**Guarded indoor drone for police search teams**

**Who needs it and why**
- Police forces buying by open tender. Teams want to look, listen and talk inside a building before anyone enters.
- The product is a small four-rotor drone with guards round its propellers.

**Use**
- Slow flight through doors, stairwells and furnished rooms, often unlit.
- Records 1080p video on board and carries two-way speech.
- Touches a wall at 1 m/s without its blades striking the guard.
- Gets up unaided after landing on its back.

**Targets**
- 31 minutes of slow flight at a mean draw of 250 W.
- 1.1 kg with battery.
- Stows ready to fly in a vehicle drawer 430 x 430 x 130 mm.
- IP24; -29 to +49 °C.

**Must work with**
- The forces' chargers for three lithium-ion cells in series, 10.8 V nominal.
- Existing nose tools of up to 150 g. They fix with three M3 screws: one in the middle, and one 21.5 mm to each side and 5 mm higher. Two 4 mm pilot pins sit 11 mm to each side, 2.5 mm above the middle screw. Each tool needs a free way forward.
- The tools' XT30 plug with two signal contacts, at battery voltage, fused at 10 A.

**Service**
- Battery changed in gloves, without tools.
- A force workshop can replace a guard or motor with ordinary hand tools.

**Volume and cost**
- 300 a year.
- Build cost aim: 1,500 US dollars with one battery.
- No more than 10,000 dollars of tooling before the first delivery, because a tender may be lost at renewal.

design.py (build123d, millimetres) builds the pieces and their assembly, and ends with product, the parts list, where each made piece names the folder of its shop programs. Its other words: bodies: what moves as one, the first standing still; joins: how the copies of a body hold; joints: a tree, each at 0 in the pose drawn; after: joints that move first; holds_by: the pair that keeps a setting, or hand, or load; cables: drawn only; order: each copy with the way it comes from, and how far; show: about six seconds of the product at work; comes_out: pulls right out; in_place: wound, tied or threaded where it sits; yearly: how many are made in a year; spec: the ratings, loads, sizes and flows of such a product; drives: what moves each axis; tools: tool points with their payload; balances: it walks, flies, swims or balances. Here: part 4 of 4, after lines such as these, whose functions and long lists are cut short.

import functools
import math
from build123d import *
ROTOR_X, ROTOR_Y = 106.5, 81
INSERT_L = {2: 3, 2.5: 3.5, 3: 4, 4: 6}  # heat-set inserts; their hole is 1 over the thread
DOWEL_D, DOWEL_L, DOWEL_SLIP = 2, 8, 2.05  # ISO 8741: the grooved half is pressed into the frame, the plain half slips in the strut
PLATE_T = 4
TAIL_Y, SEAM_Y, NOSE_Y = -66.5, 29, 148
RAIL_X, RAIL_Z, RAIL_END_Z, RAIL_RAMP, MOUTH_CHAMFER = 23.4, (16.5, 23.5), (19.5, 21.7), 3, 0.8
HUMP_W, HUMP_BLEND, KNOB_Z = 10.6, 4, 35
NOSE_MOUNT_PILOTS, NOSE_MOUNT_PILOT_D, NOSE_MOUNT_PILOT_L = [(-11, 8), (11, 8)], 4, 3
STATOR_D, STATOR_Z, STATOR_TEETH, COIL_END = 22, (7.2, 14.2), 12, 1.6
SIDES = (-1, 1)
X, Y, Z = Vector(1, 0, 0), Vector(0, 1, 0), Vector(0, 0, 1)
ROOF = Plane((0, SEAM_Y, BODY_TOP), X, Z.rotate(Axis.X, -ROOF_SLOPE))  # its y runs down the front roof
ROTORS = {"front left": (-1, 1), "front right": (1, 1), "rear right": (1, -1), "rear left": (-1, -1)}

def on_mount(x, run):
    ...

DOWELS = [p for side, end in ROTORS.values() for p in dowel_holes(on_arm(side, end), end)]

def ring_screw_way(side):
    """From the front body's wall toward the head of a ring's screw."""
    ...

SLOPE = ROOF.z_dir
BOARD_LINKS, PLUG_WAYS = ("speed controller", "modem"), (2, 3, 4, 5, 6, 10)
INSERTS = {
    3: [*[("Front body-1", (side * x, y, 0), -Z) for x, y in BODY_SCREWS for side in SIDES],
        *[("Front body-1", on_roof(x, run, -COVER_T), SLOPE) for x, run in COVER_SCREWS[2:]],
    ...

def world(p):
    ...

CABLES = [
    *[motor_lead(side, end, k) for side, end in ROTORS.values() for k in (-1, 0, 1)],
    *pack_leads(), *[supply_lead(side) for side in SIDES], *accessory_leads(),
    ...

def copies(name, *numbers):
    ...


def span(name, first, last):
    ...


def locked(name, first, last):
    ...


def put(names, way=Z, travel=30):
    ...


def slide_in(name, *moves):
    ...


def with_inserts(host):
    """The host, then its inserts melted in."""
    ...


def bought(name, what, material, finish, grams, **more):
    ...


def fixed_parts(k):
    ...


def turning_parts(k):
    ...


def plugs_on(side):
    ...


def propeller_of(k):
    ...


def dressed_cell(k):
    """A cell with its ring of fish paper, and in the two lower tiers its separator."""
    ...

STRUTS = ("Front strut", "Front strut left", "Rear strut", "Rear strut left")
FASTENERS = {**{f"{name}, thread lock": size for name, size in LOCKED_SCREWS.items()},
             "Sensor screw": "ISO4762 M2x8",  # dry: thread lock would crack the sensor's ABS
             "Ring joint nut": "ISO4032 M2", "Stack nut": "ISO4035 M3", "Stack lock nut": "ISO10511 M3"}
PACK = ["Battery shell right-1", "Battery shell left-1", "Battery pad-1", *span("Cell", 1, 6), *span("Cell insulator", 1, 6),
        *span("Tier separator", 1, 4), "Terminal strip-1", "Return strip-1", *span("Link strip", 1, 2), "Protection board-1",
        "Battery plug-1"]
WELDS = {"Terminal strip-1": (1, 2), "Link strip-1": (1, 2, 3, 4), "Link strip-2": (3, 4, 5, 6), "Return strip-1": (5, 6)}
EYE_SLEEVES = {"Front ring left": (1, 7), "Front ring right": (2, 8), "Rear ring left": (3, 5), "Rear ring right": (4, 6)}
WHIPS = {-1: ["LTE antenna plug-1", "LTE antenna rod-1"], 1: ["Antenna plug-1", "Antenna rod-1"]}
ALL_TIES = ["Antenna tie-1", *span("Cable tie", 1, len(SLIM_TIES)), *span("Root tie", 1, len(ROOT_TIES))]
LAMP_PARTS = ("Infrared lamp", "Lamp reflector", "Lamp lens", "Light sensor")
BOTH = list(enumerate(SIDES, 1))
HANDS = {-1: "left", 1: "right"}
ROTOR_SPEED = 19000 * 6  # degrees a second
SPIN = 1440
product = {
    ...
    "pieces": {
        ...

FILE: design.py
        **bought("Board grommet", "damping grommet M3 for a 4 mm hole, 1.6 mm board", "silicone", "#3f7fd0 plastic", 0.1),
        **bought("Cell", "lithium-ion cell 21700, 3.6 V 6 Ah, 60 A", "nickel-plated steel", "#5a8f7b plastic", 74),
        **bought("Cell insulator", "self-adhesive fish paper ring for 21700 cells", "card", "#3f6b55 plastic", 0.05),
        **bought("Tier separator", "self-adhesive fish paper tape 10 x 0.2", "card", "#3f6b55 plastic", 0.15),
        **{name: entry for ways in PLUG_WAYS
           for name, entry in bought(f"Plug {ways} way", f"JST SH plug, {ways} way, keyed, 1 A", "pa66", "white plastic", 0.05).items()},
        **bought("Protection board", "battery protection board 3S 120 A, 65 x 40, with 150 A fuse, balancer and thermistor, coated",
                 "FR4", "green", 14),
        **bought("Battery plug", "XT90 battery plug, 90 A, 120 A for 10 s", "nylon and brass", "#e0b820 plastic", 7),
        **bought("Battery socket", "XT90 panel socket with ears, 90 A, 120 A for 10 s", "nylon and brass", "#e0b820 plastic", 9),
        **{name: {"bought": size, "finish": "black zinc flake"} for name, size in FASTENERS.items()},
        **bought("Strut dowel", f"grooved pin {DOWEL_D} x {DOWEL_L}, half-length reverse taper, steel, ISO 8741", "mild steel", "zinc steel", 0.2),
        **{f"Insert M{size}": {"bought": f"INSERT M{size}x{INSERT_L[size]}"} for size in INSERTS},
    },
    "bodies": {
        "frame": ["Frame plate-1"],
        **{f"{name} rotor": [*turning_parts(k), propeller_of(k), f"Propeller nut-{k}"] for k, name in enumerate(ROTORS, 1)},
        "battery": PACK,
        "thumb screw": ["Thumb screw-1"],
    },
    "joins": [
        *[[f"Insert M{size}-{k}", host, "press"] for size, seats in INSERTS.items() for k, (host, _, _) in enumerate(seats, 1)],
        *[[microphone, "Front body-1", "glue"] for microphone in span("Microphone", 1, 2)],
        *[[sleeve, f"{ring}-1", "glue"] for ring, numbers in EYE_SLEEVES.items() for sleeve in copies("Eye sleeve", *numbers)],
        *[[name, "Chin-1", "glue"] for name in ("Speaker-1", "Speaker pad-1", "Accessory socket-1")],
        ["Accessory switch-1", "Accessory socket-1", "solder"],
        *[[dowel, "Frame plate-1", "press"] for dowel in span("Strut dowel", 1, len(DOWELS))],
        *[[name, "Frame plate-1", "glue"] for name in ("Lead bush-1", *span("Lead seal", 1, 2), "Controller pad-1")],
        *[[tie, "Frame plate-1", "tie"] for tie in ALL_TIES],
        ["Antenna tie-1", "Control antenna-1", "tie"],
        ["Receiver tape-1", "Rear body-1", "glue"], ["Receiver-1", "Receiver tape-1", "glue"],
        ["Modem tape-1", "Frame plate-1", "glue"], ["Modem-1", "Modem tape-1", "glue"],
        ["Camera lens-1", "Camera-1", "glue"], ["Thermal pad-1", "Top plate-1", "glue"],
        *[[name, f"Battery shell {hand}-1", "glue"] for name in ("Battery pad-1", "Protection board-1") for hand in HANDS.values()],
        ["Battery shell left-1", "Battery shell right-1", "glue"],
        *[[f"Cell insulator-{k}", f"Cell-{k}", "glue"] for k in range(1, 7)],
        *[[f"Tier separator-{k}", f"Cell-{k + 2}", "glue"] for k in range(1, 5)],
        # The cells are bedded on the shells' ribs, so the pack is changed as a whole
        *[[f"Cell-{2 * tier + k}", f"Battery shell {HANDS[side]}-1", "glue"] for tier in range(3) for k, side in BOTH],
        *[[strip, cell, "weld"] for strip, cells in WELDS.items() for cell in copies("Cell", *cells)],  # laser spot welds
        ["Protection board-1", "Terminal strip-1", "solder"], ["Protection board-1", "Return strip-1", "solder"],
    ],
    "joints": [
        *[{"name": name, "type": "hinge", "on": "frame", "moves": f"{name} rotor",
           "at": world((side * ROTOR_X, end * ROTOR_Y, PLATE_T + STATOR_Z[0])), "axis": [0, 0, side * end]}
          for name, (side, end) in ROTORS.items()],
        {"name": "thumb screw", "type": "screw", "on": "frame", "moves": "thumb screw", "at": world((0, TAIL_Y, KNOB_Z)),
         "axis": [0, -1, 0], "pitch": 0.7, "range": [0, 3600], "comes_out": True},
        {"name": "battery", "type": "slide", "on": "frame", "moves": "battery", "at": world((0, 0, RAIL_Z[1])), "axis": [0, -1, 0],
         "range": [0, 130], "comes_out": True,
         "after": {"thumb screw": 3600}, "holds_by": ["Thumb screw-1", "Battery shell right-1"]},
    ],
    "drives": [{"joint": name, "by": [f"Motor stator-{k}", f"Motor magnets-{k}"], "rated": 0.07, "peak": 0.11, "speed": ROTOR_SPEED}
               for k, name in enumerate(ROTORS, 1)],
    # A glass breaker or lamp, estimated
    "tools": [{"on": "Front body-1", "at": world(on_mount(0, NOSE_MOUNT_PILOTS[0][1])), "payload_kg": 0.15}],
    "balances": True,
    "cables": CABLES,
    "order": [
        {"put": ["Frame plate-1"]},
        put(span("Strut dowel", 1, len(DOWELS)), Z, 10),  # pressed in flush with the underside
        put([f"{name}-1" for name in STRUTS]),
        *[put(fixed_parts(k) + turning_parts(k)) for k in range(1, 5)],
        put(locked("Motor screw", 1, 16), -Z),
        put(["Range sensor-1", "Sensor plug-1"], -Z), put(span("Sensor screw", 1, 2)),
        put(locked("Stack screw", 1, 6), -Z), put(span("Stack nut", 1, 6)),
        {"group": "outlet", "steps": [{"put": ["Accessory socket-1"]}, put("Accessory switch-1", -Z, 10)]},
        {"group": "chin", "steps": [*with_inserts("Chin-1"), put("@outlet", X), put("Speaker-1", -X), put("Speaker pad-1", -Z)]},
        put("@chin", -Z, 40), put(locked("Body screw", 7, 10)),
        put(["Camera-1", "Camera lens-1"], -Z),
        *[put([f"{part}-{k}" for part in LAMP_PARTS], X * side) for k, side in BOTH],
        put(locked("Small screw", 5, 8), Y),
        put("Lead bush-1", X, 10),

        put(["Controller pad-1", "Modem tape-1"]), put("Speed controller-1"), put("Modem-1"), put(span("Stack lock nut", 1, 6)),
        put("Accessory fuse-1"),
        put(span("Lead seal", 1, 2)),  # with the leads threaded through
        put(span("Lead splice", 1, 12)),
        put("Control antenna-1", -Z),
        {"put": ALL_TIES, "in_place": "tied"},
        {"group": "tail", "steps": [*with_inserts("Rear body-1"), put("Battery socket-1", -Y), put(locked("Mount screw", 5, 6), -Y, 12),
                                    put("Receiver tape-1", Y, 10), put("Receiver-1", Y, 10)]},
        put("@tail", Z, 40), put(locked("Body screw", 5, 6), -Z),
        # Motor and supply leads are soldered now, to the open speed controller, and each joint is brushed with conformal coat
        {"group": "main board", "steps": [{"put": ["Main board-1"]}, put(span("Board grommet", 1, 6), Z, 8)]},
        put("@main board"),
        put(span("Stack lock nut", 7, 12)),  # run down until two turns of the screw show, which squeezes the grommets by a fifth
        *[put(plugs_on(side), X * side, 6) for side in SIDES],
        put(span("Ring standoff", 1, 8)), put(locked("Strut screw", 1, 6), -Z),
        *[{"group": ring, "steps": [*with_inserts(f"{ring}-1"), put(copies("Eye sleeve", *numbers), -Z, 15)]}
          for ring, numbers in EYE_SLEEVES.items()],
        *[slide_in(f"@{end} ring {hand}", X * side * 6, Z * 30) for side, hand in HANDS.items() for end in ("Rear", "Front")],
        put(locked("Mount screw", 1, 4), -Z, 15),
        put(span("Ring joint nut", 1, 2), Y, 10), put(locked("Ring joint screw", 1, 2), -Y, 10),
        put(locked("Eye screw", 1, 4)),
        put(locked("Post rod", 1, 2)), put(span("Post washer", 1, 2)), put(span("Righting post", 1, 2)), put(locked("Tip screw", 1, 2)),
        put(locked("Leg rod", 1, 2), Z, 45), put(span("Front leg", 1, 2), -Z), put(locked("Tip screw", 3, 4), -Z),
        *[step for k in (1, 2) for step in ({"group": f"bumper {k}", "steps": with_inserts(f"Ring bumper-{k}")}, put(f"@bumper {k}"))],
        *[step for k, side in BOTH for step in (
            put(f"Socket nut-{k}"), put([f"Antenna socket-{k}", f"Socket boot-{k}"], X * side),
            put(f"Antenna elbow-{k}", X * side), put(WHIPS[side], -Z))],
        # The left antenna lead is snapped on the modem from above, through the main board's notch
        # The front body is the boards' cover: it comes off with rings, motors and tail left in place
        {"group": "cover", "steps": [*with_inserts("Front body-1"), put(span("Microphone", 1, 2), ROOF.y_dir, 25)]},
        put("@cover", Z, 40), put(locked("Body screw", 1, 4), -Z),
        *[put(locked("Ring screw", 2 * k - 1, 2 * k), ring_screw_way(side), 15) for k, side in BOTH],
        # The transmitter's lead and the right antenna lead come up through the roof, and are plugged in with the top plate held aside
        {"group": "radio", "steps": [{"put": ["Top plate-1"]}, put("Thermal pad-1", -SLOPE), put("Video transmitter-1", -SLOPE),
                                     put(locked("Small screw", 1, 4), SLOPE), put("Plug 5 way-2", ROOF.y_dir, 6)]},
        put("@radio", SLOPE), put(locked("Plate screw", 1, 4), SLOPE),
        {"group": "fin", "steps": with_inserts("Fin-1")},
        put("@fin"), put(locked("Mount screw", 7, 8), -Z, 12),
        put([propeller_of(k) for k in range(1, 5)]), put(span("Propeller nut", 1, 4)),
        *[dressed_cell(k) for k in range(1, 7)],
        {"group": "cells", "steps": [
            {"put": ["Link strip-1"]}, *[put(f"@cell {k}", Y, 80) for k in range(1, 5)], put("Link strip-2", Y),
            put("@cell 5", -Z), put("@cell 6", -Z), put("Terminal strip-1", Y), put("Return strip-1", -Z), put("Protection board-1", Y)]},
        {"group": "pack", "steps": [{"put": ["Battery shell right-1"]}, put("@cells", -X, 50), put("Battery plug-1", -X, 50),
                                    put("Battery shell left-1", -X, 50), put("Battery pad-1", -Z)]},
        put("@pack", -Y, 150),
        put("Thumb screw-1", -Y),
    ],
    "show": [
        {"move": {name: SPIN / 8 for name in ROTORS}, "seconds": 1.5},
        {"light": True, "seconds": 0.5},
        {"move": {name: SPIN * 2 for name in ROTORS}, "seconds": 4, "steady": True},
    ],
    "spec": {
        "size": [386, 335, None],
        "grams": 1100, "volts": 10.8, "watts": 250, "rpm": 11000, "celsius": [-29, 49],
        "run_hours": 0.52,
        "ip": 24,  # the pack is glued shut; the boards' bay is closed by bulkhead, floor and seals, and its boards are coated
    },
}
